**Kick-off: wall-mounted charging station for electric cars**

Homeowners and small firms with a three-phase supply want to charge one car overnight without fetching a cable. We will build a Mode 3 AC station with a fixed cable and a Type 2 connector, 4,000 a year. It is a mid-priced product: cost matters, but it hangs in plain view for many years.

**Electrical**
- 230/400 V, 50 Hz, 32 A, 22 kW, to IEC 61851-1, behind a 40 A breaker with up to 6 kA fault current.
- Trips at 6 mA DC and 30 mA AC leakage.
- Lowers the charging current when the house needs power.
- Starts on a contactless card held within 5 mm of the front, and shows its status by light.

**Site**
- Outdoors, -25 to 40 °C, IP54, IK10.
- All site cables come out of the wall behind the station: a 5 x 6 mm² supply, 17 mm across, and two signal cables of 5.5 mm (house current sensors, Ethernet).
- The lower edge hangs 1.2 m above the ground. The stored cable stays at least 0.4 m clear of the ground.

**Size and mass**
- Housing within 330 x 330 mm, seen from the front.
- Nothing stands more than 125 mm off the wall, stored cable and connector included.
- At most 12 kg complete.
- No screws in the front face.

**Use**
- At least 7 m of cable.
- The connector face follows IEC 62196-2. Earth makes first and breaks last; the pilot breaks before the phases.
- Plugging in, parking and drawing the connector take at most 100 N.
- The parked handle bears 150 N from a leaning hand. The cable bears a 250 N tug at either end and on its stored loops.

Processes and suppliers are open. Please come back with a layout, the main risks and a list of what must be tested.

# The design

## What the brief loads and heats

Three phases at 400 V and 32 A give √3 × 400 × 32 = 22 kW. I use 6 mm² copper wire throughout the charging path, at 32 / 6 = 5.3 A/mm². Losses are about 22 W in a sealed box.

Three mechanical cases matter:
- **Leaning hand:** 150 N at the far end of the parked handle, 163 mm from the inner face of the box's side, is 24 Nm.
- **Tug on the stored loops:** 250 N on the outermost one.
- **Tug on the unwound cable:** 250 N, to be held in the box and in the handle. No electrical joint may take it.

## Four layout choices

| Question | Chosen | Alternative | Why it loses |
|---|---|---|---|
| Keeping rain out | Sealed box under a hood, with a loose front plate | One box whose metal front is the sealed lid | The lid needs screws in its face, and metal screens the card reader |
| Parking the connector | In the right side | In the front | The handle stands 161 mm out of its holder: 110 + 161 = 271 mm off the wall, against 125 |
| Arranging the devices | One rail | Two short rails | With wire arches each rail needs 120 mm of height. Two, plus the cable's anchored end (48 mm) and the leakage sensor (16 mm) below them, need 304 mm; a 330 mm housing leaves about 289 |
| Making the housing | Folded sheet | Large mouldings | Few pieces a year to carry large moulds; sheet also gives an earthed shell |

The housing is 300 x 300 x 110 mm. Its back, roof and top strip are one sheet, the hood. The box inside is 260 wide, so its sides sit 20 mm back. The supply terminals lie below the rear supply entry, and the controller lies above the signal entries.

The housing's sheet steel is 1.5 mm, the floor's 2 mm. Using 2 mm steel everywhere, front included, would add about 2 kg and use up the whole 12 kg.

## A front without screws that still reads a card

The 2 mm aluminium front plate hooks two tongues 8 mm behind the top strip. Two M4 screws hold it from below.

Behind it a clear polycarbonate cover seals the box. A lens on this cover stands in the plate's window, flush with the face. The reader's coil lies inside the lens, 2 mm under the face, where the plate does not cover it. A small board behind it lights an opal film on the lens to show the status.

Eight screws press the cover onto 3 mm foam until brass sleeves stop it at 2 mm, a squeeze of 33%. Between the screws the foam lifts the plastic rim. The foam is therefore soft and only 4 mm wide: 920 mm of frame × 4 mm × 35 kPa is about 130 N at a quarter squeeze.

## Switching, metering and leakage

I buy modular devices rather than put mains switching on a board of our own, which would need its own proof of contact gaps. The row takes 215.6 mm of a 220 mm rail: a four-pole 40 A contactor, meter, terminals, fuse, 12 V supply and network module.

Phases and neutral pass through one leakage sensor; earth stays outside it. The controller reads the house's current sensors and sets the offered current.

The rail, sensor and controller sit on one carrier, wired on the bench and bolted in complete.

## Making earth first and the pilot last

The standard fixes the contact places, so I set the order by depth. Each socket holds a louvred spring band. The narrowest points of the bands lie 17 mm behind the rim for earth, 20 for phases and neutral, and 25.5 for the pilots. On pins that end level, earth makes 3 mm before the phases, and the pilot breaks 5.5 mm before them.

The sockets float 0.2 mm along their axis, with a little side play, so a pin slightly off its place does not bend them.

## Parking and storing

The holster is a closed cup round a dummy of the car's inlet. A leaf spring drops into the connector's lock pocket; both its flanks slope, so a straight pull frees it. Four studs, 60 mm apart in height, hold the holster. The leaning hand puts 24 Nm / 0.06 m / 2 = about 200 N on each loaded stud.

The hanger is a 3 mm steel channel with a rounded saddle. Four loops and both ends take 6.5 m of the 8 m cable; the rest makes a fifth loop. Five jackets need 85 of the saddle's 97 mm.

The outermost jacket can lie 95 mm from the wall. With a tug there, the top screw, 59 mm above the heel, sees 250 × 95 / 59 = 403 N. The back plate bends at the heel with 403 × 59 / (110 × 3² / 6) = 144 MPa. The section through the keyholes comes out about the same.

## Holding the cable at both ends

In the box a gland seals the jacket, and a saddle clamp on a welded 3 mm anchor takes the pull. The floor steps up by 16 mm at the gland, so that the gland does not hang in view. In the handle a screwed clamp bites 0.8 mm into the jacket. The earth core is the longest at both ends, so it lets go last.

## Materials and processes at 4,000 a year

| Pieces | Material | Process | What it asks |
|---|---|---|---|
| Hood, body, floor, ceiling, anchor | Galvanised steel DX51D | Laser, bend, weld, powder coat | Holes clear of bends; masked earth points |
| Carrier | Galvanised steel DX51D | Laser, bend | Holes to size for pressed fasteners |
| Hanger, saddle | Galvanised steel: S250GD for the hanger, DX51D for the saddle | Laser, bend or roll, weld, coat | No sharp edge at the cable |
| Front plate, tongues, foot angles | Aluminium 5052-H32 | Laser, bend, spot weld, coat | Flat lapped faces |
| Inner cover | PC V0 | Injection moulding | Draft; even walls |
| Holster, nose, retainer, shells, clamp | PA6-GF30 V0 | Injection moulding | Draft; cored blocks; slides for the lock pockets |
| Boot | TPU | Injection moulding | A core pin; open slots |
| Sockets | Brass C260, silvered | Turning | Stock drills; grooved bore |
| Gasket, holster seal; diffuser | Foam; PC | Die cutting | Webs of 3 mm or more |
| Catch spring | Stainless spring steel 301 | Laser, bend | Generous bend radii |
| Reader's coil | Copper winding | Winding | One flat layer |
| Boards | FR4 | Etched and populated | Extra-low voltage only |

Bought: rail devices, leakage sensor, gland, grommets, contact bands, O-rings, the resistor that tells the car the cable's rating, cable and fasteners.

## Order of assembly

1. Press in nuts and studs; the cover's nut below the floor's shelf follows once the floor is in. Weld the anchor to the floor, floor and ceiling into the body, and the box to the hood; then coat.
2. Fit grommets, gland and holster.
3. Build and wire the carrier on the bench, then bolt it in.
4. Thread the boot on the cable, crimp the sockets, push them into the nose, fit the retainer and close the handle.
5. Feed the other end through the gland, and its phases and neutral through the sensor; clamp it, connect it and test. Build the cover with its sleeves, foam, film, coil and board.
6. On site, fix the box and connect the site cables. Fit the hanger, cover and front plate.

## Check against the brief

| Target | Verdict |
|---|---|
| Housing within 330 x 330 mm | Met: 300 x 301, gland nut included |
| 125 mm off the wall | Met by housing, hanger and parked handle, at 110; to be tested for the cable with its fifth loop |
| 12 kg | Met: 10.3 |
| 7 m of cable | Met: 8 |
| Stored cable 0.4 m off the ground | Met with five even loops: about 0.5. Not shown if one takes all the slack: my estimate of 0.43 is too close, and must be measured on a coiled sample before the cable's length is fixed |
| No screws in the front | Met; a flush screw at the back of the hanger shows through its window |
| Cables from the wall | Met: one grommet each |
| Contact face and order | Order met by the depths above; the face is sized to the standard and still to be gauged |
| 32 A at 40 °C | To be tested; I expect air in the box 20 to 25 K warmer, so 60 to 65 °C even without sun. The makers' ratings of all devices at that heat must be confirmed first |
| 6 kA fault current, IEC 61851-1 | To be tested |
| Leakage trip, load control | To be tested |
| Card at 5 mm, status light | To be tested |
| 100 N to plug, park and draw | To be tested; I expect 10 to 30 N at the catch |
| IP54, IK10, -25 °C | To be tested |
| 150 N on the parked handle | To be tested |
| 250 N on the loops | To be tested: 144 MPa would leave little or no margin in DX51D. The hanger is therefore made of galvanised S250GD, which yields at 250 MPa or more: 250 / 144 = 1.7 times the load |
| 250 N at the cable's ends | To be tested |
| Mid-range cost | Not costed; parts, tools and labour must be priced before release |
| Many years in plain view | Not shown; coats, film and plastics need a weathering test |

Two weak spots are my own trade-offs:
- **The floor's raised shelf** is thin where the anchor pulls. It relies on the weld between its front edge and the floor's flange. By a cautious estimate without that weld, 1.5 mm sheet would yield from 175 N. The floor is therefore bent from 2 mm sheet, which lifts that estimate to 175 × (2 / 1.5)² = 311 N and adds about 0.1 kg; a 250 N pull test must still settle it.
- **The narrow, soft foam** spares the plastic cover, but midway between screws its squeeze may creep down to about 20%. The spray test should be repeated on aged samples.

design.py (build123d, millimetres) builds the pieces and their assembly, and ends with product, the parts list, where each made piece names the folder of its shop programs. Part 1 of 3:

FILE: design.py
"""Wall-mounted Mode 3 charging station, 22 kW, with a fixed Type 2 cable and a cable hanger.

The station's pieces are drawn as seen on the wall: x right, y up from the lower edge, z out of the wall.
"""
import functools
import math

from build123d import *


# Housing
LOWER_EDGE = 664  # above the lowest loop of the cable
SIZE, DEPTH, STRIP = 300, 110, 25
STEEL, FLOOR_T, ALU, SEAM = 1.5, 2, 2, 0.3  # sheets are bent at a radius of one thickness; the floor bears the cable's pull
BRUSHED = 0.3  # the open edges of hood, body and front plate are broken so far after cutting
BODY_W, BODY_H = 260, SIZE - 2 * STEEL  # it ends where the roof's bend begins
FLOOR_Y, CEILING_Y, RIM_Z, RIM_W = 12, 274, 97, 18
SHELF_X, SHELF_Y = -57, FLOOR_Y + RIM_W - FLOOR_T  # at its left end the floor steps up, and hides the gland
TAB_XS, TAB_W, RIM_STEP = (-40, 40), 10, 1  # tabs in the back and steps in the rim stop floor and ceiling for welding
BACK_Z = 2 * STEEL
WALL_HOLE, WALL_SCREWS = 9, [(-103, 247), (103, 247), (-40, 40), (40, 40)]
HOOD_WINDOW, HOOD_HOLE = (160, 198, 169), 24  # wide, high, middle; both are room for grommets
GLAND_D, GLAND_HOLE, GLAND_AT, SPARE_AT = 25, 25.3, (-90, 55), (0, 55)  # gland hole M25 x 1.5, at x, z
SUPPLY_AT, SUPPLY_HOLE, SUPPLY_D = (33, 245), 32, 17  # the mains enter from the rear, above the rail
CLAMPS_AT, ETHERNET_AT, DATA_HOLE, DATA_D = (16, 31), (67, 31), 16, 5.5  # signals enter below the controller
EARTH_AT, LUG_L, LUG_Z = (-80, 250), 20, 3  # M5 earth stud and its lug
CLINCH_HOLE, M3_CLEAR, BOARD_HOLE, M4_CLEAR = 5.4, 3.2, 3.5, 4.8
M4_WIDE = 5.4  # for screws into bent and welded walls

# The anchor stands over the gland's locknut, and its clamp takes the cable's pull
ANCHOR, ANCHOR_T, ANCHOR_ARCH, ANCHOR_CLAMP_Y = (54, 26), 3, (38, 10), 18
ANCHOR_R, ANCHOR_SCREWS = 7.5, [(-16, ANCHOR_CLAMP_Y), (16, ANCHOR_CLAMP_Y)]

# Inner cover, and its gasket of soft closed-cell EPDM (15 to 35 kPa at 25%)
COVER_Y, COVER_W, COVER_H, COVER_T = (FLOOR_Y + CEILING_Y) / 2, 255, 257, 2.5
OPENING_W, OPENING_H = BODY_W - 2 * RIM_W, CEILING_Y - FLOOR_Y - 2 * RIM_W
RIM_SCREW_IN = 10.5
COVER_SCREWS = [(i * (BODY_W / 2 - RIM_SCREW_IN), j * (COVER_Y - FLOOR_Y - RIM_SCREW_IN)) for i in (-1, 0, 1) for j in (-1, 0, 1) if i or j]
FOAM, SQUEEZED, STOP_D, STOP_HOLE, COVER_WASHER_T = 3, 2, 7.8, 8, 1.5
COVER_Z, PANEL_RISE, PANEL_IN, COVER_LIP = RIM_Z + SQUEEZED, 2.5, 17, 6
GASKET_OPENING, GASKET_W, GASKET_EYE = (OPENING_W + 1, OPENING_H + 1), 4, 15
SLEEVE_D, SLEEVE_BORE = 7, 5.2  # brass sleeves take the screws' load off the plastic
PILOT_D, BOSS_D = 2.4, 6  # for 2.9 thread-forming screws

PLATE_H, PLATE_Z = SIZE - STRIP - 1, DEPTH - ALU
WINDOW, WINDOW_Y = (42, 32, 47), 118  # wide, to the eaves, to the ridge; its sill
LIGHT_Y = 140
LENS_GAP, LENS_T, LENS_DRAFT, DIFFUSER_T = 1, 1.5, 2, 0.5  # a lens of the inner cover stands in the window
LENS_TOP = DEPTH - DIFFUSER_T - COVER_Z
ANTENNA_IN, ANTENNA_W, ANTENNA_T = LENS_GAP + LENS_T + 0.1, 1.9, 0.5  # the card reader's coil lies in the lens
BRACKET_W, TONGUE_XS, TONGUE_Y, TONGUE_LAP = 60, (-80, 80), 240, 8
ANGLE_H, ANGLE_D, ANGLE_FREE, ANGLE_XS, ANGLE_HOLE_Z = 24, 32, 1, (-45, 45), 84
PLATE_SCREWS = [(x, ANGLE_HOLE_Z) for x in ANGLE_XS]

# Carrier and what it holds
CARRIER_Z = BACK_Z + STEEL
CARRIER_FOOT, CARRIER_NOTCH = 52, 218
CARRIER = [(-110, 62), (-56, 62), (-56, CARRIER_FOOT), (77, CARRIER_FOOT), (77, 108), (110, 108), (110, 238), (56, 238),
           (56, CARRIER_NOTCH), (10, CARRIER_NOTCH), (10, 238), (-110, 238)]
TIE_TAB_W, TIE_TAB_H, TIE_TAB_RAMP, TIE_NOTCH, TIE_Z = 10, 29, 14, (2, 5), 22  # a tab rises over each grommet, and its cable is tied to it
TIE_FLARE, TIE_FLARE_ANGLE = 7, 30
TRUNK_Y, BRANCH_X, TIE_MOUNT, TIE_EYE = 129, -42, (8, 2, 4.6), (5, 1.8)  # the control wires run along the carrier, behind the mains
TIE_MOUNTS = {"left": Pos(-31, TRUNK_Y), "middle": Pos(34, TRUNK_Y), "right": Pos(88, TRUNK_Y), "pilot": Pos(BRANCH_X, 114) * Rot(0, 0, 90)}
CARRIER_STUDS = [(-104, 232), (104, 232), (-100, 74), (100, 120)]  # beside the wires, so that the carrier goes in ready wired
RAIL_Y, RAIL_L, RAIL_STUD_X = 180, 220, 75
RAIL_W, RAIL_H, RAIL_T, RAIL_TROUGH, RAIL_SLOT, RAIL_PITCH = 35, 7.5, 1, 27, (15, 5.3), 25  # DIN rail, EN 60715
RAIL_Z, FOOT_W = CARRIER_Z + RAIL_H, 35.3
MODULE, MODULE_H, SHOULDER, NOSE_H, NOSE_Z = 18, 90, 44, 45, 62  # modular devices, DIN 43880
POLE, METER_POLE, SUPPLY_POLE = 13, 8.5, 8
AUX_Z, COIL_CLAMPS, METER_CLAMPS, NETWORK_CLAMPS = 52, (4, 5), (2, 5), (6, 2.54)  # control clamps under the nose: count, pitch
RJ45 = (12, 14, 7)  # the jack's opening
TERMINAL_W, TERMINAL_H, STOP_W, ENTRY_Z, TAP_Z, ENTRY_IN = 10.2, 48, 5.2, 22, 34, 7
ROW = {"left stop": STOP_W, "contactor": 3 * MODULE, "body earth": TERMINAL_W, "meter": 2 * MODULE,  # the low terminal lets air past the contactor
       **dict.fromkeys(("PE", "N", "L3", "L2", "L1"), TERMINAL_W), "fuse": MODULE, "supply": MODULE, "network": MODULE, "right stop": STOP_W}
ROW_X = {name: sum(list(ROW.values())[:k]) + (ROW[name] - sum(ROW.values())) / 2 for k, name in enumerate(ROW)}
SENSOR_AT, SENSOR_T, SENSOR_EYE_Z, SENSOR_PITCH = (-76, 100), 16, 34, 52
SENSOR_SOCKET, SENSOR_SOCKET_Z = (12.6, 5.5, 6), 12  # JST XH header, 4 pins
PCB = 1.6
CONTROLLER, CONTROLLER_AT, CONTROLLER_HOLES, STANDOFF_H = (100, 64), (15, 86), (90, 54), 8
CONTROLLER_Z = BACK_Z + STANDOFF_H
BLOCKS = {"J1": (30, 27, 2, 180), "J2": (-29, 27, 4, 180), "J3": (-45, -12, 2, 270),  # middle, poles, turn
          "J4": (-45, 8, 4, 270), "J5": (6, 27, 4, 180), "J6": (-20, -27, 5, 0)}
RIBBON_AT = (22, -25)
LIGHT, LIGHT_HOLES, LIGHT_BOSS, LIGHT_PLUG_AT = (70, 90), (60, 80), 9, (0, -38)
ANTENNA_PADS_AT, ANTENNA_PITCH = (0, 14), 3.6
CLIP_BORE, CLIP_T, CLIP_W, CLIP_ARM = 4, 1, 9, 9
CLIP_AT, CLIP_TURN = (-13, 78), -30  # a P-clip on the cover takes the pull of the light board's lead, and turns its loop away from the gasket
LIGHT_Z = COVER_Z + PANEL_RISE - LIGHT_BOSS - PCB

# Type 2 face (IEC 62196-2), along z from the connector's rim, flat up
# Seen from the front, the face reads CP PP / N PE L1 / L3 L2
EARTH = {"PE": (0, 0)}
POWER = {"L1": (-16, 0), "N": (16, 0), "L2": (-8, -13.9), "L3": (8, -13.9)}
SIGNAL = {"CP": (8, 11.2), "PP": (-8, 11.2)}
WELL_R, WELL_FLAT, WELL_DEEP, TUBE_IN = 25.9, 18.9, 35.5, 8
BLOCK_FACE_R, BLOCK_FOOT_R, BLOCK_FLAT, BLOCK_L, GROOVE_R = 25.35, 25.7, 18.6, 33.5, 32.25  # the holster's block is 0.2 under at its foot
POWER_SOCKET = dict(pin=6, bore=14.5, tube=13.8, mouth=13.5, body=8.5, collar=10.5, clear=6.4, band=6.9, band_l=10, waist=5.6, barrel=5.4, core=3.6, slot=5)
EARTH_SOCKET = POWER_SOCKET | dict(mouth=10.5)  # longer, so that earth makes first and breaks last
SIGNAL_SOCKET = dict(pin=3, bore=10, tube=9.3, mouth=20, body=5.4, collar=7.4, clear=3.4, band=3.8, band_l=8, waist=2.7, barrel=3, core=1.5, slot=2.6)  # the pilot breaks first
CONTACTS = ((list(EARTH.values()), EARTH_SOCKET), (list(POWER.values()), POWER_SOCKET), (list(SIGNAL.values()), SIGNAL_SOCKET))
MOUTH_GAP, PIN_ROOM, BAND_AT, BAND_T, BARREL_L, CORE_DEEP, EDGE = 0.5, 31, 1.5, 0.15, 13, 11, 0.3
SHROUD_R, SHROUD_FLAT, NOSE_FLOOR, FLANGE_AT, NOSE_L, FLANGE_R = 30, 23, 3, 41.5, 44.5, 32.2
SEAT_AT, COLLAR_L, FLOAT = 38.5, 4.5, 0.2  # each socket's collar floats between its seat and the retainer
RING_CORD, RING_GROOVE_W, RING_GROOVE_DEEP = 1.5, 2, 1.1  # an O-ring in the collar
LOCK_AT, LOCK, LOCK_WALL = 21, (13, 8), 1.9  # pockets for the car's lock pin: above, below and at both sides
RIM_LEAD, TUBE_LEAD, BLOCK_LEAD = 1.2, 0.8, 1  # lead-in chamfers
WELL_FILLET = 1.4  # at the floor, beyond the reach of the male block
RETAINER_R, RETAINER_FLAT, RETAINER_T, RETAINER_SCREWS = 27, 20, 2.5, [(-18.5, 11.5), (18.5, 11.5), (0, -22.5)]
DRAFT, SHUT_OFF = 0.6, 3.5  # walls lean so much to a mould's pull, and so much where steel shuts on steel

HOLSTER_Y, HOLSTER_Z, RIM_X = 57, 55, 92  # where the connector lies in the right side

# Holster and its catch, along the same axis
HOLSTER_HOLE = 65
WALL_IN = BODY_W / 2 - STEEL - RIM_X
CUP_WALL, CUP_FILLET, HOLSTER_FLANGE, HOLSTER_RISE = 2.5, 1.25, (76, 84, 3), 3
HOLSTER_STUDS = [(i * 31, j * 30) for i in (-1, 1) for j in (-1, 1)]
MOUTH = WALL_IN - SQUEEZED
BORE_DEEP, BLOCK_WALL, CORING_D = 29, 2, 4
CORINGS = [(-17.3, 11.8), (17.3, 11.8), (-18.5, -10.8), (18.5, -10.8), (0, -21.4), (0, 14.6)]  # between the bores, from behind
CHANNEL_W, CHANNEL_TOP, SPRING_SCREW_Y, SPRING_PILOT = 13, 37, 32, 10
SPRING_W, SPRING_T, SPRING_R, SPRING_ARM, SPRING_DIP, SPRING_AT, SPRING_FREE = 12, 0.5, 2, 24.75, 20.5, 20, 1

# Handle: x along the connector's axis from its rim, y up, z across
SHELL_WALL = 2.5
SECTIONS = [  # top x, y; bottom x, y; half width; fullness above and below (0.55 is an ellipse)
    (38.5, 28.5, 38.5, -35, 35, 0.9, 0.6), (49, 28, 49, -34.5, 34.5, 0.9, 0.6), (62, 25.5, 61, -32, 31.5, 0.86, 0.63),
    (77, 22.5, 74, -29, 27, 0.82, 0.68), (92, 20, 86, -27, 23, 0.8, 0.72), (106, 18, 96, -26, 20.5, 0.8, 0.76),
    (116, 15, 103, -27, 19, 0.8, 0.78), (126, 5.5, 108, -31, 18.5, 0.8, 0.8), (139, -7.5, 115, -37.5, 18.5, 0.8, 0.8),
    (154, -22.5, 124, -46.5, 18.5, 0.8, 0.8), (169, -37.5, 131.5, -54, 18.5, 0.8, 0.8), (183, -51.5, 138, -60.5, 18.5, 0.8, 0.8),
    (193, -62, 143.5, -66, 18.5, 0.8, 0.8), (199.5, -71, 149.5, -71, 18, 0.78, 0.78)]
WIDEST = 0.45
GRIP_ANGLE, GRIP_END = 45, (175.5, -71)
GRIP = Pos(*GRIP_END) * Rot(0, 0, -GRIP_ANGLE)  # x runs down the grip, from its end
SEAMS = [[(190, -51), (142, -55), (103, -16), (64, -20)], [(72, 17), (112, 13)]]
SEAM_W, SEAM_DEEP, FIELD_AT, FIELD = 1, 0.5, (55, 0), (26, 9)
FINGER_XS, FINGER_Y, FINGER_W, FINGER_H = range(-65, -24, 8), -14, 3.5, 0.8
HEAD_BOSSES = [((68, 18.5), 90), ((68, -25), -90), ((112, 9.5), 70)]  # place, and the way to the wall
WELL_LIPS, WELL_NOTCH = (15, 8), 5  # the first two screw wells open outward above a lip, where the skin would thin to an edge
GRIP_BOSS_X, GRIP_BOSS_Y, SCREW_SEAT = -33, 13.3, 7
CLAMP_X, CLAMP_Y, CLAMP_W, CLAMP_T, CLAMP_FOOT, CLAMP_R = -46, 12.8, 4.4, 3, 5, 7.7  # it bites 0.8 into the jacket
LIP_IN, LIP_W, LIP_H = 1.3, 1, 1.5  # the lip that lines up the shells
CABLE_D = 17
BOOT_FROM, BOOT_TO, BOOT_ROOT_R, BOOT_TIP_R = -27, 38, 14.5, 12.5
BOOT_NECK_X, BOOT_NECK_R, BOOT_SQUEEZE, BOOT_SEAL_R = -23, 11.5, 0.3, 8  # the neck seals between the shells' rib and the jacket
BOOT_SLOTS, BOOT_SLOT_W, BOOT_CORE_R, BOOT_SPINE = {1: (14, 22, 30), -1: (-6, 2, 10, 18, 26, 33)}, 3, 10.3, 4

# Hanger
HANGER, HANGER_T, HANGER_AT = 110, 3, (195, -234)
HANGER_WINDOW, HANGER_WINDOW_Y = (28, 21, 32), 42
HANGER_SCREW, HANGER_HOLE, HANGER_SINK = (0, 65), 8, 12  # a flush screw takes the pull, and is driven through the window
KEYHOLES, KEYHOLE_D, KEYHOLE_W, KEYHOLE_DROP = [(-22, 29), (22, 29)], 13, 7, 9  # their screws are set first; behind the cable
DRAIN_D = 8  # under the saddle
SADDLE_R, SADDLE_ARC, SADDLE_L = 130, 45, 97
SADDLE_CROWN = HANGER_T + SADDLE_R - (SADDLE_R - STEEL) * math.cos(math.radians(SADDLE_ARC / 2))

UP = (Align.CENTER, Align.CENTER, Align.MIN)
DOWN = (Align.CENTER, Align.CENTER, Align.MAX)


def folded(corners, t, r=None):
    """Section of a bent sheet whose middle line has these corners."""
    points, r = [Vector(p) for p in corners], r or t
    ways = [(b - a).normalized() for a, b in zip(points, points[1:])]
    turns = list(zip(ways[:1] + ways, ways + ways[-1:]))
    sides = {side: [p + Vector(-u.Y - v.Y, u.X + v.X) * (side * t / 2 / (1 + u.dot(v))) for p, (u, v) in zip(points, turns)] for side in (1, -1)}
    with BuildSketch() as section:
        Polygon(*sides[1], *sides[-1][::-1], align=None)
        for side, edge in sides.items():
            for corner, (u, v) in zip(edge[1:-1], turns[1:-1]):
                fillet(section.vertices().sort_by_distance(corner)[0], r if side * u.cross(v).Z > 0 else r + t)
    return section.sketch


def keyed(r, flat):
    """The Type 2 outline: a circle with a flat on top."""
    with BuildSketch() as outline:
        Circle(r)
        with Locations((0, flat)):
            Rectangle(2 * r, r, align=(Align.CENTER, Align.MIN), mode=Mode.SUBTRACT)
    return outline.sketch


def disc(r):
    with BuildSketch() as outline:
        Circle(r)
    return outline.sketch


def gable(wide, eaves, ridge, inset=0):
    with BuildSketch() as outline:
        Polygon((-wide / 2, 0), (wide / 2, 0), (wide / 2, eaves), (0, ridge), (-wide / 2, eaves), align=None)
        if inset:
            offset(amount=-inset, kind=Kind.INTERSECTION)
        fillet(outline.vertices(), wide / 14)
    return outline.sketch


def slope(length, lean=DRAFT):
    return length * math.tan(math.radians(lean))


def pegs(places, d, z0, z1, grow=-1, mode=Mode.ADD):
    """Drafted pegs or holes, d across at z0, that narrow (or grow) toward z1."""
    with BuildSketch(Plane.XY.offset(z0)) as feet:
        with Locations(*places):
            Circle(d / 2)
    extrude(feet.sketch, z1 - z0, taper=-grow * DRAFT, mode=mode)


def holes(plane, deep, *groups):
    """Through holes in a wall, each group a diameter and its places."""
    with BuildSketch(plane) as circles:
        for d, places in groups:
            with Locations(*places):
                Circle(d / 2)
    extrude(circles.sketch, deep, mode=Mode.SUBTRACT)


def lead_in(places, d, z):
    """Chamfers the mouths of holes that open upward at z."""
    with Locations(*((x, y, z) for x, y in places)):
        Cone(d / 2 - EDGE, d / 2 + EDGE, 2 * EDGE, align=DOWN, mode=Mode.SUBTRACT)


def faces_at(builder, z):
    return builder.faces().filter_by(Plane.XY).filter_by_position(Axis.Z, z - 0.01, z + 0.01)


def about(middle, pitch):
    return [(middle[0] + i * pitch[0] / 2, middle[1] + j * pitch[1] / 2) for i in (-1, 1) for j in (-1, 1)]


# Housing

def make_hood(brushed=True):
    """Back, roof and top strip in one sheet."""
    m = STEEL / 2
    with BuildPart() as hood:
        with BuildSketch(Plane.YZ):
            add(folded([(0, m), (SIZE - m, m), (SIZE - m, PLATE_Z + m), (SIZE - STRIP, PLATE_Z + m)], STEEL))
        extrude(amount=SIZE / 2, both=True)
        fillet(hood.edges().filter_by(Axis.Z).filter_by_position(Axis.Y, 0, SIZE - STRIP), 1)
        with BuildSketch():
            with Locations((0, HOOD_WINDOW[2])):
                RectangleRounded(*HOOD_WINDOW[:2], 10)
            with Locations(CLAMPS_AT, ETHERNET_AT):
                Circle(HOOD_HOLE / 2)
        extrude(amount=STEEL, mode=Mode.SUBTRACT)
        if brushed:
            bend_lines = hood.edges().filter_by(Axis.X).group_by(SortBy.LENGTH)[-1]
            chamfer(hood.edges() - hood.edges().filter_by(Axis.Z).group_by(SortBy.LENGTH)[0] - bend_lines, BRUSHED)
        holes(Plane.XY, STEEL, (WALL_HOLE, WALL_SCREWS))
    return hood.part


def make_body(brushed=True):
    """Back and sides of the sealed box, with the rim turned in."""
    side, back, rim = (BODY_W - STEEL) / 2, BACK_Z - STEEL / 2, RIM_Z - STEEL / 2
    with BuildPart() as body:
        with BuildSketch(Plane.XZ):
            add(folded([(-OPENING_W / 2, rim), (-side, rim), (-side, back), (side, back), (side, rim), (OPENING_W / 2, rim)], STEEL))
        extrude(amount=-BODY_H)
        if brushed:
            chamfer(body.faces().filter_by(Plane.XZ).edges(), BRUSHED)
        for y, inward, way, t in ((FLOOR_Y, 1, Align.MAX, FLOOR_T), (CEILING_Y, -1, Align.MIN, STEEL)):
            with Locations(*((x, y + inward * t) for x in TAB_XS)):
                Box(TAB_W + SEAM, SIZE, BACK_Z, align=(Align.CENTER, way, Align.MIN), mode=Mode.SUBTRACT)
            with Locations((0, y + inward * RIM_W, RIM_Z)):
                Box(OPENING_W + 2 * RIM_STEP, SIZE, STEEL, align=(Align.CENTER, way, Align.MAX), mode=Mode.SUBTRACT)
        holes(Plane.XY, BACK_Z, (WALL_HOLE, WALL_SCREWS), (4, CARRIER_STUDS), (5, [EARTH_AT]), (SUPPLY_HOLE, [SUPPLY_AT]), (DATA_HOLE, [CLAMPS_AT, ETHERNET_AT]))
        holes(Plane((0, COVER_Y, RIM_Z)), -STEEL, (CLINCH_HOLE, COVER_SCREWS))
        holes(Plane((BODY_W / 2, HOLSTER_Y, HOLSTER_Z), (0, 0, -1), (1, 0, 0)), -STEEL, (HOLSTER_HOLE, [(0, 0)]), (4, HOLSTER_STUDS))
    return body.part


WALL_W, FLANGE_W = BODY_W - 2 * STEEL - SEAM, OPENING_W + 2 * RIM_STEP - SEAM


def end_wall(t, section, fold_from, *openings):
    """Closes an end of the body, welded all round; its flange, folded up from x = fold_from on, completes the rim. Its outer face is y = 0."""
    rim, fold = RIM_Z - t / 2, FLANGE_W / 2 - fold_from
    with BuildPart() as wall:
        with BuildSketch(Plane.XZ):
            with Locations((0, BACK_Z)):
                RectangleRounded(WALL_W, RIM_Z - STEEL - BACK_Z - SEAM / 2, STEEL, align=(Align.CENTER, Align.MIN))
            with Locations(*((x, BACK_Z) for x in TAB_XS)):
                Rectangle(TAB_W, 2 * (STEEL - SEAM))
            with Locations((fold_from - SEAM, RIM_Z - 2.5 * t)):
                Rectangle(fold + 2 * SEAM, RIM_W, align=Align.MIN, mode=Mode.SUBTRACT)
            with Locations((0, RIM_Z - t - SEAM / 2)):  # room for a flange thicker than the body's rim
                Rectangle(FLANGE_W + 2 * SEAM, RIM_W, align=(Align.CENTER, Align.MIN), mode=Mode.SUBTRACT)
        extrude(amount=-RIM_W)
        extrude(folded(section, t), RIM_Z, dir=(0, 0, 1), mode=Mode.INTERSECT)
        with BuildSketch(Plane.YZ.offset(fold_from)):
            add(folded([(t / 2, RIM_Z - RIM_W), (t / 2, rim), (RIM_W, rim)], t))
        extrude(amount=fold)
        with Locations((0, RIM_W, RIM_Z)):
            Box(FLANGE_W, RIM_W - 2 * t, t, align=(Align.CENTER, Align.MAX, Align.MAX))
        holes(Plane.XY.offset(RIM_Z), -t, (CLINCH_HOLE, [(0, RIM_SCREW_IN)]))
        for opening in openings:
            holes(Plane.XZ, -RIM_W, opening)
    return wall.part


def make_floor():
    """Its shelf is welded to the back of its own flange."""
    low, high, riser = FLOOR_T / 2, SHELF_Y - FLOOR_Y + FLOOR_T / 2, SHELF_X - FLOOR_T / 2
    return end_wall(FLOOR_T, [(BODY_W / 2, low), (riser, low), (riser, high), (-BODY_W / 2, high)], SHELF_X + 2 * FLOOR_T + SEAM,
                    (GLAND_HOLE, [GLAND_AT, SPARE_AT]), (CLINCH_HOLE, PLATE_SCREWS))


def make_ceiling():
    return end_wall(STEEL, [(BODY_W / 2, STEEL / 2), (-BODY_W / 2, STEEL / 2)], -FLANGE_W / 2)


def make_anchor():
    with BuildPart() as anchor:
        with BuildSketch() as outline:
            Rectangle(*ANCHOR, align=(Align.CENTER, Align.MIN))
            Rectangle(*ANCHOR_ARCH, align=(Align.CENTER, Align.MIN), mode=Mode.SUBTRACT)
            fillet(outline.vertices().filter_by_position(Axis.Y, 1, ANCHOR[1]), 3)
        extrude(amount=ANCHOR_T)
        holes(Plane.XY, ANCHOR_T, (CLINCH_HOLE, ANCHOR_SCREWS))
    return anchor.part


def make_gasket():
    """A narrow frame beside the cover's stiff lip, with an eye round each screw."""
    with BuildPart() as gasket:
        with BuildSketch() as outline:
            Rectangle(*(side + 2 * GASKET_W for side in GASKET_OPENING))
            with Locations(*COVER_SCREWS):
                Circle(GASKET_EYE / 2)
            fillet(outline.vertices(), 2)
            RectangleRounded(*GASKET_OPENING, 2, mode=Mode.SUBTRACT)
        extrude(amount=FOAM)
        holes(Plane.XY, FOAM, (SLEEVE_D + 0.2, COVER_SCREWS))
    return gasket.part


LIGHT_SCREWS, CLIP_SCREW = about((0, LIGHT_Y - COVER_Y), LIGHT_HOLES), (CLIP_AT[0], CLIP_AT[1] - COVER_Y)


def lens(depth):
    """The lens on the inner cover, or what lies so deep under its skin."""
    top = Pos(0, WINDOW_Y - COVER_Y, LENS_TOP - depth) * gable(*WINDOW, LENS_GAP + depth)
    return extrude(top, LENS_TOP - depth - PANEL_RISE, dir=(0, 0, -1), taper=-LENS_DRAFT, mode=Mode.PRIVATE)


def make_inner_cover():
    """A clear pan; its rim squeezes the gasket until the sleeves meet the body. The front plate hangs on its lens while unscrewed."""
    with BuildPart() as cover:
        with BuildSketch():
            RectangleRounded(COVER_W, COVER_H, 6)
        extrude(amount=COVER_T, taper=1)
        for z, inset, mode in ((COVER_T, PANEL_IN, Mode.ADD), (0, PANEL_IN + 1.5, Mode.SUBTRACT)):
            with BuildSketch(Plane.XY.offset(z)):
                RectangleRounded(COVER_W - 2 * inset, COVER_H - 2 * inset, 8)
            extrude(amount=PANEL_RISE, taper=45, mode=mode)
        with BuildSketch():
            RectangleRounded(OPENING_W - 2, OPENING_H - 2, 9)
            RectangleRounded(OPENING_W - 5.4, OPENING_H - 5.4, 7.3, mode=Mode.SUBTRACT)
        extrude(amount=-COVER_LIP, taper=1)
        add(lens(0))
        add(lens(LENS_T), mode=Mode.SUBTRACT)
        holes(Plane.XY, COVER_T, (SLEEVE_D, COVER_SCREWS))
        pegs([*LIGHT_SCREWS, CLIP_SCREW], BOSS_D, PANEL_RISE, PANEL_RISE - LIGHT_BOSS)
        pegs([*LIGHT_SCREWS, CLIP_SCREW], PILOT_D, PANEL_RISE - LIGHT_BOSS, PANEL_RISE, mode=Mode.SUBTRACT)
    return cover.part


def make_front_plate(brushed=True):
    with BuildPart() as plate:
        with BuildSketch():
            RectangleRounded(SIZE, PLATE_H, 1, align=(Align.CENTER, Align.MIN))
            with Locations((0, WINDOW_Y)):
                add(gable(*WINDOW), mode=Mode.SUBTRACT)
        extrude(amount=ALU)
        if brushed:
            chamfer(plate.faces().filter_by(Plane.XY).edges(), BRUSHED)
    return plate.part


def make_tongue():
    """Holds the front plate's top edge behind the strip."""
    with BuildPart() as tongue:
        with BuildSketch():
            RectangleRounded(BRACKET_W, SIZE - STRIP + TONGUE_LAP - TONGUE_Y, 6, align=(Align.CENTER, Align.MIN))
        extrude(amount=ALU)
    return tongue.part


def make_foot_angle():
    """Screws the front plate to the body's floor from below."""
    y, z = FLOOR_Y - ALU / 2, PLATE_Z - ALU / 2
    with BuildPart() as angle:
        with BuildSketch(Plane.YZ):
            add(folded([(y, PLATE_Z - ANGLE_D), (y, z), (FLOOR_Y - ALU + ANGLE_H, z)], ALU))
        extrude(amount=BRACKET_W / 2, both=True)
        holes(Plane.XZ.offset(-FLOOR_Y), ALU, (M4_WIDE, [(0, ANGLE_HOLE_Z)]))
    return angle.part


def make_diffuser():
    """Opal film on the face of the lens."""
    with BuildPart() as diffuser:
        with BuildSketch():
            add(gable(*WINDOW, LENS_GAP))
        extrude(amount=DIFFUSER_T)
    return diffuser.part


def make_antenna():
    with BuildPart() as antenna:
        with BuildSketch():
            add(gable(*WINDOW, ANTENNA_IN))
            offset(amount=-ANTENNA_W, mode=Mode.SUBTRACT)
        extrude(amount=ANTENNA_T)
    return antenna.part


RAIL_STUDS = [(x, RAIL_Y) for x in (-RAIL_STUD_X, RAIL_STUD_X)]
SENSOR_STUDS = [(SENSOR_AT[0] + i * SENSOR_PITCH / 2, SENSOR_AT[1]) for i in (-1, 1)]
STANDOFFS = about(CONTROLLER_AT, CONTROLLER_HOLES)


def tie_tab(reach):
    """Bent up from an edge at y = 0, until its face lies on a cable's jacket; notches keep the tie on, and the cut tip leans away."""
    m, upright = STEEL / 2, reach - STEEL / 2
    tip = (upright - slope(TIE_FLARE, TIE_FLARE_ANGLE), TIE_TAB_H + TIE_FLARE)
    with BuildPart() as tab:
        with BuildSketch(Plane.YZ):
            add(folded([(0, m), (upright - TIE_TAB_RAMP, m), (upright, m + TIE_TAB_RAMP), (upright, TIE_TAB_H), tip], STEEL))
        extrude(amount=TIE_TAB_W / 2, both=True)
        with BuildSketch(Plane.XZ):
            with Locations((-TIE_TAB_W / 2, TIE_Z), (TIE_TAB_W / 2, TIE_Z)):
                RectangleRounded(2 * TIE_NOTCH[0], TIE_NOTCH[1], 1)
        extrude(amount=-reach, mode=Mode.SUBTRACT)
        fillet(tab.faces().sort_by(Axis.Z)[-1].edges().group_by(SortBy.LENGTH)[0], 2)
    return tab.part


def make_carrier():
    with BuildPart() as carrier:
        with BuildSketch() as outline:
            Polygon(CARRIER, align=None)
            fillet(outline.vertices(), 3)
        extrude(amount=STEEL)
        add(Pos(SUPPLY_AT[0], CARRIER_NOTCH) * tie_tab(SUPPLY_AT[1] - SUPPLY_D / 2 - CARRIER_NOTCH))
        for x, y in (CLAMPS_AT, ETHERNET_AT):
            add(Pos(x, CARRIER_FOOT) * Rot(0, 0, 180) * tie_tab(CARRIER_FOOT - DATA_D / 2 - y))
        holes(Plane.XY, STEEL, (M4_CLEAR, CARRIER_STUDS), (4, RAIL_STUDS + SENSOR_STUDS), (CLINCH_HOLE, STANDOFFS))
        with Locations(*TIE_MOUNTS.values()):
            Box(*TIE_MOUNT, align=UP, mode=Mode.SUBTRACT)
    return carrier.part


def make_board(size, pitch):
    with BuildPart() as board:
        with BuildSketch():
            RectangleRounded(*size, 2)
        extrude(amount=PCB)
        holes(Plane.XY, PCB, (BOARD_HOLE, about((0, 0), pitch)))
    return board.part


def make_controller():
    return make_board(CONTROLLER, CONTROLLER_HOLES)


def make_light_board():
    return make_board(LIGHT, LIGHT_HOLES)


# Hanger

def make_hanger():
    m = HANGER_T / 2
    with BuildPart() as hanger:
        with BuildSketch(Plane.YZ):
            add(folded([(HANGER, m), (m, m), (m, HANGER - m), (HANGER, HANGER - m)], HANGER_T))
        extrude(amount=HANGER / 2, both=True)
        fillet(hanger.edges().filter_by(Axis.Z).group_by(Axis.Y)[-1], 1.5)
        with BuildSketch(Plane.XY.offset(HANGER)):
            with Locations((0, HANGER_WINDOW_Y)):
                add(gable(*HANGER_WINDOW))
        extrude(amount=-HANGER_T, mode=Mode.SUBTRACT)
        with BuildSketch():
            with Locations(*(Pos(x, y - KEYHOLE_DROP) for x, y in KEYHOLES)):
                Circle(KEYHOLE_D / 2)
                SlotCenterPoint((0, KEYHOLE_DROP / 2), (0, KEYHOLE_DROP), KEYHOLE_W)
        extrude(amount=HANGER_T, mode=Mode.SUBTRACT)
        with Locations((*HANGER_SCREW, HANGER_T)):
            CounterSinkHole(HANGER_HOLE / 2, HANGER_SINK / 2, HANGER_T, 90)
        holes(Plane.XZ, -HANGER_T, (DRAIN_D, [(0, HANGER / 2)]))
    return hanger.part


def make_saddle():
    """The round seat of the cable's loops; its origin is the crown."""
    with BuildPart() as saddle:
        with BuildSketch(Plane(Pos(0, -SADDLE_R) * Rot(0, 0, -SADDLE_ARC / 2) * Plane.YZ.location)):
            with Locations((SADDLE_R, 0)):
                Rectangle(STEEL, SADDLE_L, align=(Align.MAX, Align.CENTER))
        revolve(axis=Axis((0, -SADDLE_R, 0), (0, 0, 1)), revolution_arc=SADDLE_ARC)
    return saddle.part


# Holster

def holster_room(grow):
    """Outline of the groove round the block, with the channel of the catch spring."""
    with BuildSketch() as room:
        Circle(GROOVE_R + grow)
        Rectangle(CHANNEL_W + 2 * grow, CHANNEL_TOP + grow, align=(Align.CENTER, Align.MIN))
    return room.sketch


def holster_flange():
    with BuildSketch() as flange:
        with Locations((0, HOLSTER_RISE)):
            RectangleRounded(*HOLSTER_FLANGE[:2], 8)
    return flange.sketch


def make_holster():
    """A closed cup round a Type 2 male block without pins."""
    with BuildPart() as holster:
        extrude(Pos(0, 0, MOUTH) * holster_room(CUP_WALL + slope(MOUTH)), -MOUTH - CUP_WALL, taper=DRAFT)
        fillet(faces_at(holster, -CUP_WALL).edges(), CUP_FILLET + CUP_WALL)
        extrude(Pos(0, 0, MOUTH) * holster_flange(), -HOLSTER_FLANGE[2], taper=1)
        fillet(faces_at(holster, MOUTH - HOLSTER_FLANGE[2])[0].inner_wires().edges(), CUP_FILLET)
        extrude(Pos(0, 0, MOUTH) * holster_room(slope(MOUTH)), -MOUTH, taper=DRAFT, mode=Mode.SUBTRACT)
        lean = BLOCK_FOOT_R - BLOCK_FACE_R
        extrude(keyed(BLOCK_FOOT_R, BLOCK_FLAT + lean / 2), BLOCK_L, taper=math.degrees(math.atan(lean / BLOCK_L)))
        fillet(faces_at(holster, 0).edges().filter_by_position(Axis.Y, -GROOVE_R, BLOCK_FOOT_R), CUP_FILLET)  # not in the channel, where the spring's foot lies
        chamfer(faces_at(holster, BLOCK_L).edges(), BLOCK_LEAD)
        for places, size in CONTACTS:
            pegs(places, size["bore"] + slope(BORE_DEEP), BLOCK_L, BLOCK_L - BORE_DEEP, mode=Mode.SUBTRACT)
            lead_in(places, size["bore"] + slope(BORE_DEEP), BLOCK_L)
        fillet(faces_at(holster, BLOCK_L - BORE_DEEP).edges(), CUP_FILLET)
        extrude(Pos(0, 0, -CUP_WALL) * keyed(BLOCK_FOOT_R - BLOCK_WALL, BLOCK_FLAT - BLOCK_WALL + 0.3), BLOCK_L - BORE_DEEP, taper=1, mode=Mode.SUBTRACT)
        fillet(faces_at(holster, -CUP_WALL)[0].inner_wires().edges(), CUP_FILLET + BLOCK_WALL)
        pegs(CORINGS, CORING_D, 0, BLOCK_L - BLOCK_WALL, mode=Mode.SUBTRACT)
        pegs(HOLSTER_STUDS, STOP_D, MOUTH, WALL_IN)
        holes(Plane.XY.offset(WALL_IN), -SQUEEZED - HOLSTER_FLANGE[2], (M4_CLEAR, HOLSTER_STUDS))
        pegs([(0, SPRING_SCREW_Y)], BOSS_D + 0.5, -CUP_WALL, -SPRING_PILOT - 2)
        pegs([(0, SPRING_SCREW_Y)], PILOT_D, 0, -SPRING_PILOT, mode=Mode.SUBTRACT)
    return holster.part


def make_holster_seal():
    with BuildPart() as seal:
        with BuildSketch():
            add(holster_flange())
            add(holster_room(0.5), mode=Mode.SUBTRACT)
        extrude(amount=FOAM)
        holes(Plane.XY, FOAM, (STOP_HOLE, HOLSTER_STUDS))
    return seal.part


def make_catch_spring():
    """A leaf whose V drops into the connector's lock pocket; both flanks slope at 45 degrees."""
    m, drop = SPRING_T / 2, SPRING_ARM - SPRING_DIP
    with BuildPart() as spring:
        with BuildSketch(Plane.YZ):
            add(folded([(CHANNEL_TOP - 0.5, m), (SPRING_ARM, m), (SPRING_ARM, SPRING_AT - drop), (SPRING_DIP, SPRING_AT),
                        (SPRING_ARM + 1, SPRING_AT + drop + 1)], SPRING_T, SPRING_R))
        extrude(amount=SPRING_W / 2, both=True)
        holes(Plane.XY, SPRING_T, (M3_CLEAR, [(0, SPRING_SCREW_Y)]))
    return spring.part


# Connector

FLOOR_BACK = WELL_DEEP + NOSE_FLOOR


def lock_pockets():
    """In the flat, then round the shroud from +y toward -x."""
    pockets = []
    for k, well in enumerate((WELL_FLAT, WELL_R, WELL_R, WELL_R)):
        with BuildPart() as pocket:
            with BuildSketch(Plane((0, well + LOCK_WALL, LOCK_AT), (1, 0, 0), (0, 1, 0))):
                RectangleRounded(*LOCK, 0.5)
            extrude(amount=2 * SHROUD_R, taper=-DRAFT)
        pockets.append(Rot(0, 0, 90 * k) * pocket.part)
    return pockets


def make_nose():
    """Type 2 female: the well, seven tubes for the sockets, and a flange that the shells hold."""
    with BuildPart() as nose:
        extrude(keyed(SHROUD_R, SHROUD_FLAT), FLANGE_AT, taper=-DRAFT)
        extrude(Pos(0, 0, FLANGE_AT) * keyed(FLANGE_R, SHROUD_FLAT + slope(FLANGE_AT)), NOSE_L - FLANGE_AT, taper=1)
        half = slope(WELL_DEEP / 2)
        extrude(keyed(WELL_R + half, WELL_FLAT + half), WELL_DEEP, taper=DRAFT, mode=Mode.SUBTRACT)
        fillet(faces_at(nose, WELL_DEEP).edges(), WELL_FILLET)
        chamfer(faces_at(nose, 0).edges(), RIM_LEAD)
        extrude(Pos(0, 0, FLOOR_BACK) * keyed(RETAINER_R + 0.3, RETAINER_FLAT + 0.3), NOSE_L - FLOOR_BACK, taper=-DRAFT, mode=Mode.SUBTRACT)
        for places, size in CONTACTS:
            pegs(places, size["tube"] + slope(WELL_DEEP - TUBE_IN), WELL_DEEP, TUBE_IN)
            pegs(places, size["collar"] + 3.4, FLOOR_BACK, NOSE_L)
            pegs(places, size["body"] + 1.5 * FLOAT, size["mouth"] - MOUTH_GAP, SEAT_AT, grow=1, mode=Mode.SUBTRACT)
            pegs(places, size["collar"] + FLOAT, SEAT_AT, NOSE_L, grow=1, mode=Mode.SUBTRACT)
            lead_in(places, size["collar"] + 2 * FLOAT, NOSE_L)
            pegs(places, size["pin"] + 0.5, TUBE_IN, size["mouth"], grow=1, mode=Mode.SUBTRACT)  # it leads the pin up to the socket
        chamfer([tip.outer_wire().edge() for tip in faces_at(nose, TUBE_IN)], TUBE_LEAD)
        pegs(RETAINER_SCREWS, BOSS_D, FLOOR_BACK, NOSE_L)
        pegs(RETAINER_SCREWS, PILOT_D, NOSE_L, WELL_DEEP + 1.4, mode=Mode.SUBTRACT)
        add(lock_pockets(), mode=Mode.SUBTRACT)
    return nose.part


def make_retainer():
    """Its slots take the cores from the side, once they are crimped; then it slides over the barrels."""
    with BuildPart() as retainer:
        extrude(keyed(RETAINER_R, RETAINER_FLAT), RETAINER_T, taper=1)
        holes(Plane.XY, RETAINER_T, (M3_CLEAR, RETAINER_SCREWS), *((size["barrel"] + 0.3, places) for places, size in CONTACTS))
        for places, size in CONTACTS:
            with Locations(*(Pos(x, y) * Rot(0, 0, math.degrees(math.atan2(-x, y))) for x, y in places)):
                Box(size["slot"], RETAINER_R, RETAINER_T, align=(Align.CENTER, Align.MIN, Align.MIN), mode=Mode.SUBTRACT)
    return retainer.part


RING_AT = SEAT_AT + COLLAR_L / 2


def make_socket(size):
    """A tube with a groove for its contact band, a collar with a groove for its O-ring, and a crimp barrel."""
    body, collar, barrel, core, clear, band = (size[key] / 2 for key in ("body", "collar", "barrel", "core", "clear", "band"))
    seat, ring, shoulder, deep = (z - size["mouth"] for z in (SEAT_AT, RING_AT, NOSE_L - FLOAT, PIN_ROOM))
    end, point = shoulder + BARREL_L, math.tan(math.radians(20))
    with BuildPart() as socket:
        with BuildSketch(Plane.XZ):
            Polygon((body, 0), (body, seat), (collar, seat), (collar, seat + COLLAR_L), (body, seat + COLLAR_L), (body, shoulder), (barrel, shoulder),
                    (barrel, end), (core, end), (core, end - CORE_DEEP), (0, end - CORE_DEEP - core * point),
                    (0, deep + clear * point), (clear, deep), (clear, EDGE), (clear + EDGE, 0), align=None)
            with Locations((collar, ring)):
                Rectangle(2 * RING_GROOVE_DEEP, RING_GROOVE_W, mode=Mode.SUBTRACT)
            with Locations((0, BAND_AT)):
                Rectangle(band, size["band_l"], align=Align.MIN, mode=Mode.SUBTRACT)
        revolve(axis=Axis.Z)
    return socket.part


def make_earth_socket():
    return make_socket(EARTH_SOCKET)


def make_power_socket():
    return make_socket(POWER_SOCKET)


def make_signal_socket():
    return make_socket(SIGNAL_SOCKET)


@functools.cache
def skin(inset=0.0):
    """Half of the handle's body, inset from its outside; both ends lean in for draft."""
    rows = [(Vector(*r[:2]), Vector(*r[2:4]), *r[4:]) for r in SECTIONS]
    for end, near, way in ((0, 1, Vector(1, 0)), (-1, -2, Vector(0, 1))):
        rows[end] = (*(p + (q - p) * (inset / (q - p).dot(way)) for p, q in zip(rows[end][:2], rows[near][:2])), *rows[end][2:])
    wires = []
    for k, (top, bottom, half, *fullness) in enumerate(rows):
        before, after, down = rows[max(k - 1, 0)], rows[min(k + 1, len(rows) - 1)], (bottom - top).normalized()
        top, bottom = (p + down * (way * inset / (after[i] - before[i]).normalized().cross(down).length) for i, p, way in ((0, top, 1), (1, bottom, -1)))
        middle = rows[k][0] + (rows[k][1] - rows[k][0]) * WIDEST
        out = Vector(slope(1) * (k == 0), slope(1) * (k == len(rows) - 1), 1) * (half - inset)
        arcs = [Edge.make_bezier(p, p + (out + (middle - p).normalized() * 0.03 * out.Z) * f, middle + out + (p - middle) * f, middle + out)
                for p, f in zip((top, bottom), fullness)]
        wires.append(Wire([*arcs, Edge.make_line(bottom, top)]))
    return Solid.make_loft(wires)


def boot_waist():
    """What is left of the boot in a slot: a tube with a spine on either side."""
    with BuildSketch() as waist:
        Circle(BOOT_CORE_R)
        Rectangle(2 * BOOT_ROOT_R + 1, BOOT_SPINE)
    return waist.sketch


def along_x(outline, x0, x1):
    """A prism along x, of an outline drawn across the connector's axis."""
    return extrude(Plane((x0, 0, 0), (0, 0, -1), (1, 0, 0)) * outline, x1 - x0, mode=Mode.PRIVATE)


def shell_openings():
    """Where nose and boot leave the handle. Over the nose's flat the mouth is bevelled, so that its edge leans for the mould's shut-off."""
    r, flat, edge = SHROUD_R + slope(FLANGE_AT) + 0.1, SHROUD_FLAT + slope(FLANGE_AT) + 0.2, SECTIONS[0][0] + 0.3
    half = math.sqrt(r ** 2 - flat ** 2)

    def roof(lean):
        with BuildSketch() as outline:
            Polygon((-half, flat), (half, flat), (0, flat + slope(half, lean)), align=None)
        return outline.sketch

    bevel = extrude(Plane((edge, 0, 0), (0, 0, -1), (1, 0, 0)) * roof(SHUT_OFF), 2, dir=(1, -1.5, 0), mode=Mode.PRIVATE)
    mouth = along_x(keyed(r, flat) + roof(DRAFT), edge - 5, FLANGE_AT + 1) + along_x(roof(SHUT_OFF), edge - 5, edge) + bevel
    return [mouth, GRIP * along_x(disc(BOOT_ROOT_R + 0.1), BOOT_NECK_X + 2.5, BOOT_TO)]


BOSSES = HEAD_BOSSES + [(tuple((GRIP * Pos(GRIP_BOSS_X, i * GRIP_BOSS_Y)).position)[:2], i * 90 - GRIP_ANGLE) for i in (-1, 1)]
SHELL_SCREWS = [place for place, _ in BOSSES]
CLAMP_BOSSES = [(tuple((GRIP * Pos(CLAMP_X, i * CLAMP_Y)).position)[:2], i * 90 - GRIP_ANGLE) for i in (-1, 1)]
CLAMP_SCREWS = [place for place, _ in CLAMP_BOSSES]
SHELL_H = SECTIONS[0][4] + 1


def rim_band(outer, inner):
    """A band of the parting face, between two insets from the outside."""
    face = lambda inset: skin(inset).faces().sort_by(Axis.Z)[0]
    return face(outer) - face(inner)

def screw_wells():
    with BuildPart() as wells:
        pegs(SHELL_SCREWS, BOSS_D, SCREW_SEAT, SHELL_H, grow=1)
        for (place, way), lip in zip(HEAD_BOSSES, WELL_LIPS):
            with BuildSketch(Plane.XY.offset(lip)):
                with Locations(Pos(*place) * Rot(0, 0, way)):
                    Rectangle(BOSS_D, WELL_NOTCH, align=(Align.MIN, Align.CENTER))
            extrude(amount=SHELL_H - lip, taper=-DRAFT)
    return wells.part


@functools.cache
def outer_shell():
    """The half body with its seams, label field and finger ribs."""
    with BuildPart() as marks:
        with BuildSketch():
            for line in SEAMS:
                with BuildLine():
                    FilletPolyline(line, radius=4) if len(line) > 2 else Line(*line)
                    offset(amount=SEAM_W / 2)
                make_face()
            with Locations(FIELD_AT):
                RectangleRounded(*FIELD, 2)
        extrude(amount=SHELL_H + 1)
    with BuildPart() as ribs:
        with BuildSketch(Plane.XY.offset(-1)):
            with Locations(*(GRIP * Pos(x, FINGER_Y) for x in FINGER_XS)):
                RectangleRounded(FINGER_W, 12, 1, align=(Align.CENTER, Align.MAX))
        extrude(amount=SHELL_H, taper=1)
    with BuildPart() as outer:
        add(skin())
        add(Pos(0, 0, -1) * marks.part - skin(SEAM_DEEP), mode=Mode.SUBTRACT)
        add(ribs.part & skin(-FINGER_H))
    return outer.part


def make_shell(rear):
    """Half of the handle, on the +z side: a rib behind the nose's flange, a bulkhead that squeezes the boot's neck, and screw bosses tied to the wall."""
    def tied(bosses, d, z):
        with BuildSketch(Plane.XY.offset(z)) as feet:
            for place, way in bosses:
                with Locations(Pos(*place) * Rot(0, 0, way)):
                    SlotCenterPoint((6, 0), (12, 0), d)
        extrude(feet.sketch, SHELL_H - z, taper=-DRAFT)

    def rib(place, t, opening, z=0):
        with BuildSketch(Plane.XY.offset(z)) as foot:
            with Locations(place):
                Rectangle(t, 2 * SHELL_H)
        add(extrude(foot.sketch, SHELL_H, taper=-DRAFT, mode=Mode.PRIVATE) - place * along_x(opening, -t, t))

    with BuildPart() as inside:
        rib(Pos(NOSE_L + 1.4, 0), 1.8, disc(RETAINER_R + 0.8))
        rib(GRIP * Pos(BOOT_NECK_X, 0), BOOT_SLOT_W - 0.8, disc(BOOT_NECK_R - BOOT_SQUEEZE))
        tied(BOSSES, BOSS_D, 0)
        if rear:
            tied(BOSSES, BOSS_D + 3, SCREW_SEAT - SHELL_WALL)
            tied(CLAMP_BOSSES, BOSS_D, CLAMP_T)
            rib(GRIP * Pos(CLAMP_X, 0), SHELL_WALL, disc(CLAMP_R), CLAMP_T)
        pegs(CLAMP_SCREWS if rear else SHELL_SCREWS, PILOT_D, 0, SHELL_H, mode=Mode.SUBTRACT)
    with BuildPart() as shell:
        add(outer_shell())
        add(skin(SHELL_WALL) - inside.part, mode=Mode.SUBTRACT)
        if rear:
            extrude(rim_band(LIP_IN - 0.1, SHELL_WALL + 0.3), LIP_H + 0.2, dir=(0, 0, 1), mode=Mode.SUBTRACT)
            holes(Plane.XY, SCREW_SEAT, (M3_CLEAR, SHELL_SCREWS))
            add(screw_wells(), mode=Mode.SUBTRACT)
        else:
            extrude(rim_band(LIP_IN, LIP_IN + LIP_W), LIP_H, dir=(0, 0, -1))
        add(shell_openings(), mode=Mode.SUBTRACT)
    return shell.part


def make_front_shell():
    return make_shell(rear=False)


def make_rear_shell():
    return mirror(make_shell(rear=True), Plane.XY)


def clamp_arch():
    with BuildPart() as arch:
        with BuildSketch(Plane.YZ):
            with Locations((0, CLAMP_T)):
                Circle(CLAMP_R)
            Trapezoid(2 * CLAMP_R + 0.4, CLAMP_T + 1, 88, align=(Align.CENTER, Align.MIN))
        extrude(amount=BOSS_D, both=True)
    return arch.part


def make_cable_clamp():
    """A bridge that bites into the jacket; its feet stand on z = 0, the cable runs along x."""
    with BuildPart() as clamp:
        with BuildSketch():
            SlotCenterToCenter(2 * CLAMP_Y, BOSS_D, rotation=90)
        extrude(amount=CLAMP_FOOT, taper=1)
        with BuildSketch():
            Rectangle(CLAMP_W, 2 * CLAMP_R + 3.6)
        extrude(amount=CLAMP_T + CLAMP_R + SHELL_WALL, taper=1)
        chamfer(clamp.edges().filter_by(Axis.X).group_by(Axis.Z)[-1], 5)
        add(clamp_arch(), mode=Mode.SUBTRACT)
        holes(Plane.XY, CLAMP_FOOT, (M3_CLEAR, [(0, -CLAMP_Y), (0, CLAMP_Y)]))
    return clamp.part


def boot_bore(x0=BOOT_FROM, x1=BOOT_TO):
    r = lambda x: BOOT_SEAL_R + slope(x - BOOT_FROM)
    return Pos(x0, 0) * Rot(0, 90, 0) * Cone(r(x0), r(x1), x1 - x0, align=UP, mode=Mode.PRIVATE)


def make_boot():
    """Along x; staggered slots let it bend, and its bore narrows to grip the jacket under the neck."""
    with BuildPart() as boot:
        with BuildSketch():
            Polygon((BOOT_FROM, 0), (BOOT_TO, 0), (BOOT_TO, BOOT_TIP_R - 1), (BOOT_TO - 1, BOOT_TIP_R), (0, BOOT_ROOT_R), (BOOT_FROM, BOOT_ROOT_R), align=None)
            with Locations((BOOT_NECK_X, BOOT_NECK_R)):
                Rectangle(BOOT_SLOT_W, BOOT_ROOT_R, align=(Align.CENTER, Align.MIN), mode=Mode.SUBTRACT)
        revolve(axis=Axis.X)
        for side, places in BOOT_SLOTS.items():
            for x in places:
                with BuildSketch(Plane((x, 0, 0), (0, 0, -1), (1, 0, 0))):
                    with Locations((0, side * BOOT_ROOT_R)):
                        Rectangle(3 * BOOT_ROOT_R, 2 * BOOT_ROOT_R)
                    add(boot_waist(), mode=Mode.SUBTRACT)
                extrude(amount=BOOT_SLOT_W / 2, both=True, mode=Mode.SUBTRACT)
        add(boot_bore(), mode=Mode.SUBTRACT)
    return boot.part


# Bought parts

def make_rail():
    a, b = RAIL_W / 2, RAIL_TROUGH / 2
    with BuildPart() as rail:
        with BuildSketch(Plane.YZ):
            half = [(b, 0), (b, RAIL_H - RAIL_T), (a, RAIL_H - RAIL_T), (a, RAIL_H), (b - RAIL_T, RAIL_H), (b - RAIL_T, RAIL_T)]
            Polygon(*half, *((-y, z) for y, z in half[::-1]), align=None)
        extrude(amount=RAIL_L / 2, both=True)
        with BuildSketch():
            with GridLocations(RAIL_PITCH, 0, 9, 1):
                SlotOverall(*RAIL_SLOT)
        extrude(amount=RAIL_T, mode=Mode.SUBTRACT)
    return rail.part


def poles(count, pitch=POLE):
    return [(k - (count - 1) / 2) * pitch for k in range(count)]


def make_device(wide, high, clamps, mouth, nose=False, taps=False, aux=None, jack=False):
    """A device with a DIN foot, whose floor is z = 0, and screw clamps at top and bottom; taps are second, smaller clamps, aux those for control wires."""
    with BuildPart() as device:
        with BuildSketch(Plane.YZ):
            with Locations((0, -5)):
                Rectangle(high, SHOULDER + 5, align=(Align.CENTER, Align.MIN))
            if nose:
                Rectangle(NOSE_H, NOSE_Z, align=(Align.CENTER, Align.MIN))
            Rectangle(FOOT_W, RAIL_T + 0.1, align=(Align.CENTER, Align.MAX), mode=Mode.SUBTRACT)
            Rectangle(FOOT_W - 2.6, 5, align=(Align.CENTER, Align.MAX), mode=Mode.SUBTRACT)
        extrude(amount=wide / 2 - 0.1, both=True)
        for side in (-1, 1) if clamps else ():
            holes(Plane.XZ.offset(-side * high / 2), side * ENTRY_IN, (mouth, [(x, ENTRY_Z) for x in clamps]))
            holes(Plane.XY.offset(SHOULDER), -6, (mouth - 1, [(x, side * (high / 2 - ENTRY_IN)) for x in clamps]))
            if taps:
                holes(Plane.XZ.offset(-side * high / 2), side * ENTRY_IN, (4, [(0, TAP_Z)]))
                holes(Plane.XY.offset(SHOULDER), -6, (4, [(0, side * (high / 2 - 2 * ENTRY_IN))]))
        if aux:
            holes(Plane.XZ.offset(NOSE_H / 2), -ENTRY_IN, (0.8 * aux[1], [(x, AUX_Z) for x in poles(*aux)]))
            holes(Plane.XY.offset(NOSE_Z), -6, (0.8 * aux[1], [(x, (ENTRY_IN - NOSE_H) / 2) for x in poles(*aux)]))
        if jack:
            with Locations((0, -high / 2, ENTRY_Z)):
                Box(*RJ45, align=(Align.CENTER, Align.MIN, Align.CENTER), mode=Mode.SUBTRACT)
    return device.part


def make_sensor():
    with BuildPart() as sensor:
        Box(40, SENSOR_T, SENSOR_EYE_Z + 20, align=UP)
        fillet(sensor.edges().filter_by(Axis.Y).group_by(Axis.Z)[-1], 15)
        Box(SENSOR_PITCH + 10, SENSOR_T, 2, align=UP)
        with Locations((0, 0, SENSOR_EYE_Z)):
            Cylinder(8.5, SENSOR_T, rotation=(90, 0, 0), mode=Mode.SUBTRACT)
        with Locations((0, -SENSOR_T / 2, SENSOR_SOCKET_Z)):
            Box(*SENSOR_SOCKET, align=(Align.CENTER, Align.MIN, Align.CENTER), mode=Mode.SUBTRACT)
        holes(Plane.XY, 2, (M4_CLEAR, [(x, 0) for x in poles(2, SENSOR_PITCH)]))
    return sensor.part


def make_turned(*steps, bore=0):
    """A stack of rounds (d, from, to) and hexagons (-across flats, from, to)."""
    with BuildPart() as part:
        for d, z0, z1 in steps:
            with BuildSketch(Plane.XY.offset(z0)):
                Circle(d / 2) if d > 0 else RegularPolygon(-d / 2, 6, major_radius=False)
            extrude(amount=z1 - z0)
        if bore:
            Hole(bore / 2)
    return part.part


def make_screw(d, length, head, high, pointed=False):
    with BuildPart() as screw:
        Cylinder(head / 2, high, align=UP)
        fillet(screw.edges().sort_by(Axis.Z)[-1], high / 2)
        Cylinder(d / 2, length, align=DOWN)
        if pointed:
            chamfer(screw.edges().sort_by(Axis.Z)[0], 0.4 * d)
        with BuildSketch(Plane.XY.offset(high)):
            RegularPolygon(0.35 * d, 6)
        extrude(amount=-high / 2, mode=Mode.SUBTRACT)
    return screw.part


def make_flush_screw(d, length):
    with BuildPart() as screw:
        Cone(d / 2, d, d / 2, align=DOWN)
        Cylinder(d / 2, length, align=DOWN)
        chamfer(screw.edges().sort_by(Axis.Z)[0], 0.4 * d)
        with BuildSketch():
            RegularPolygon(0.35 * d, 6)
        extrude(amount=-d / 2, mode=Mode.SUBTRACT)
    return screw.part
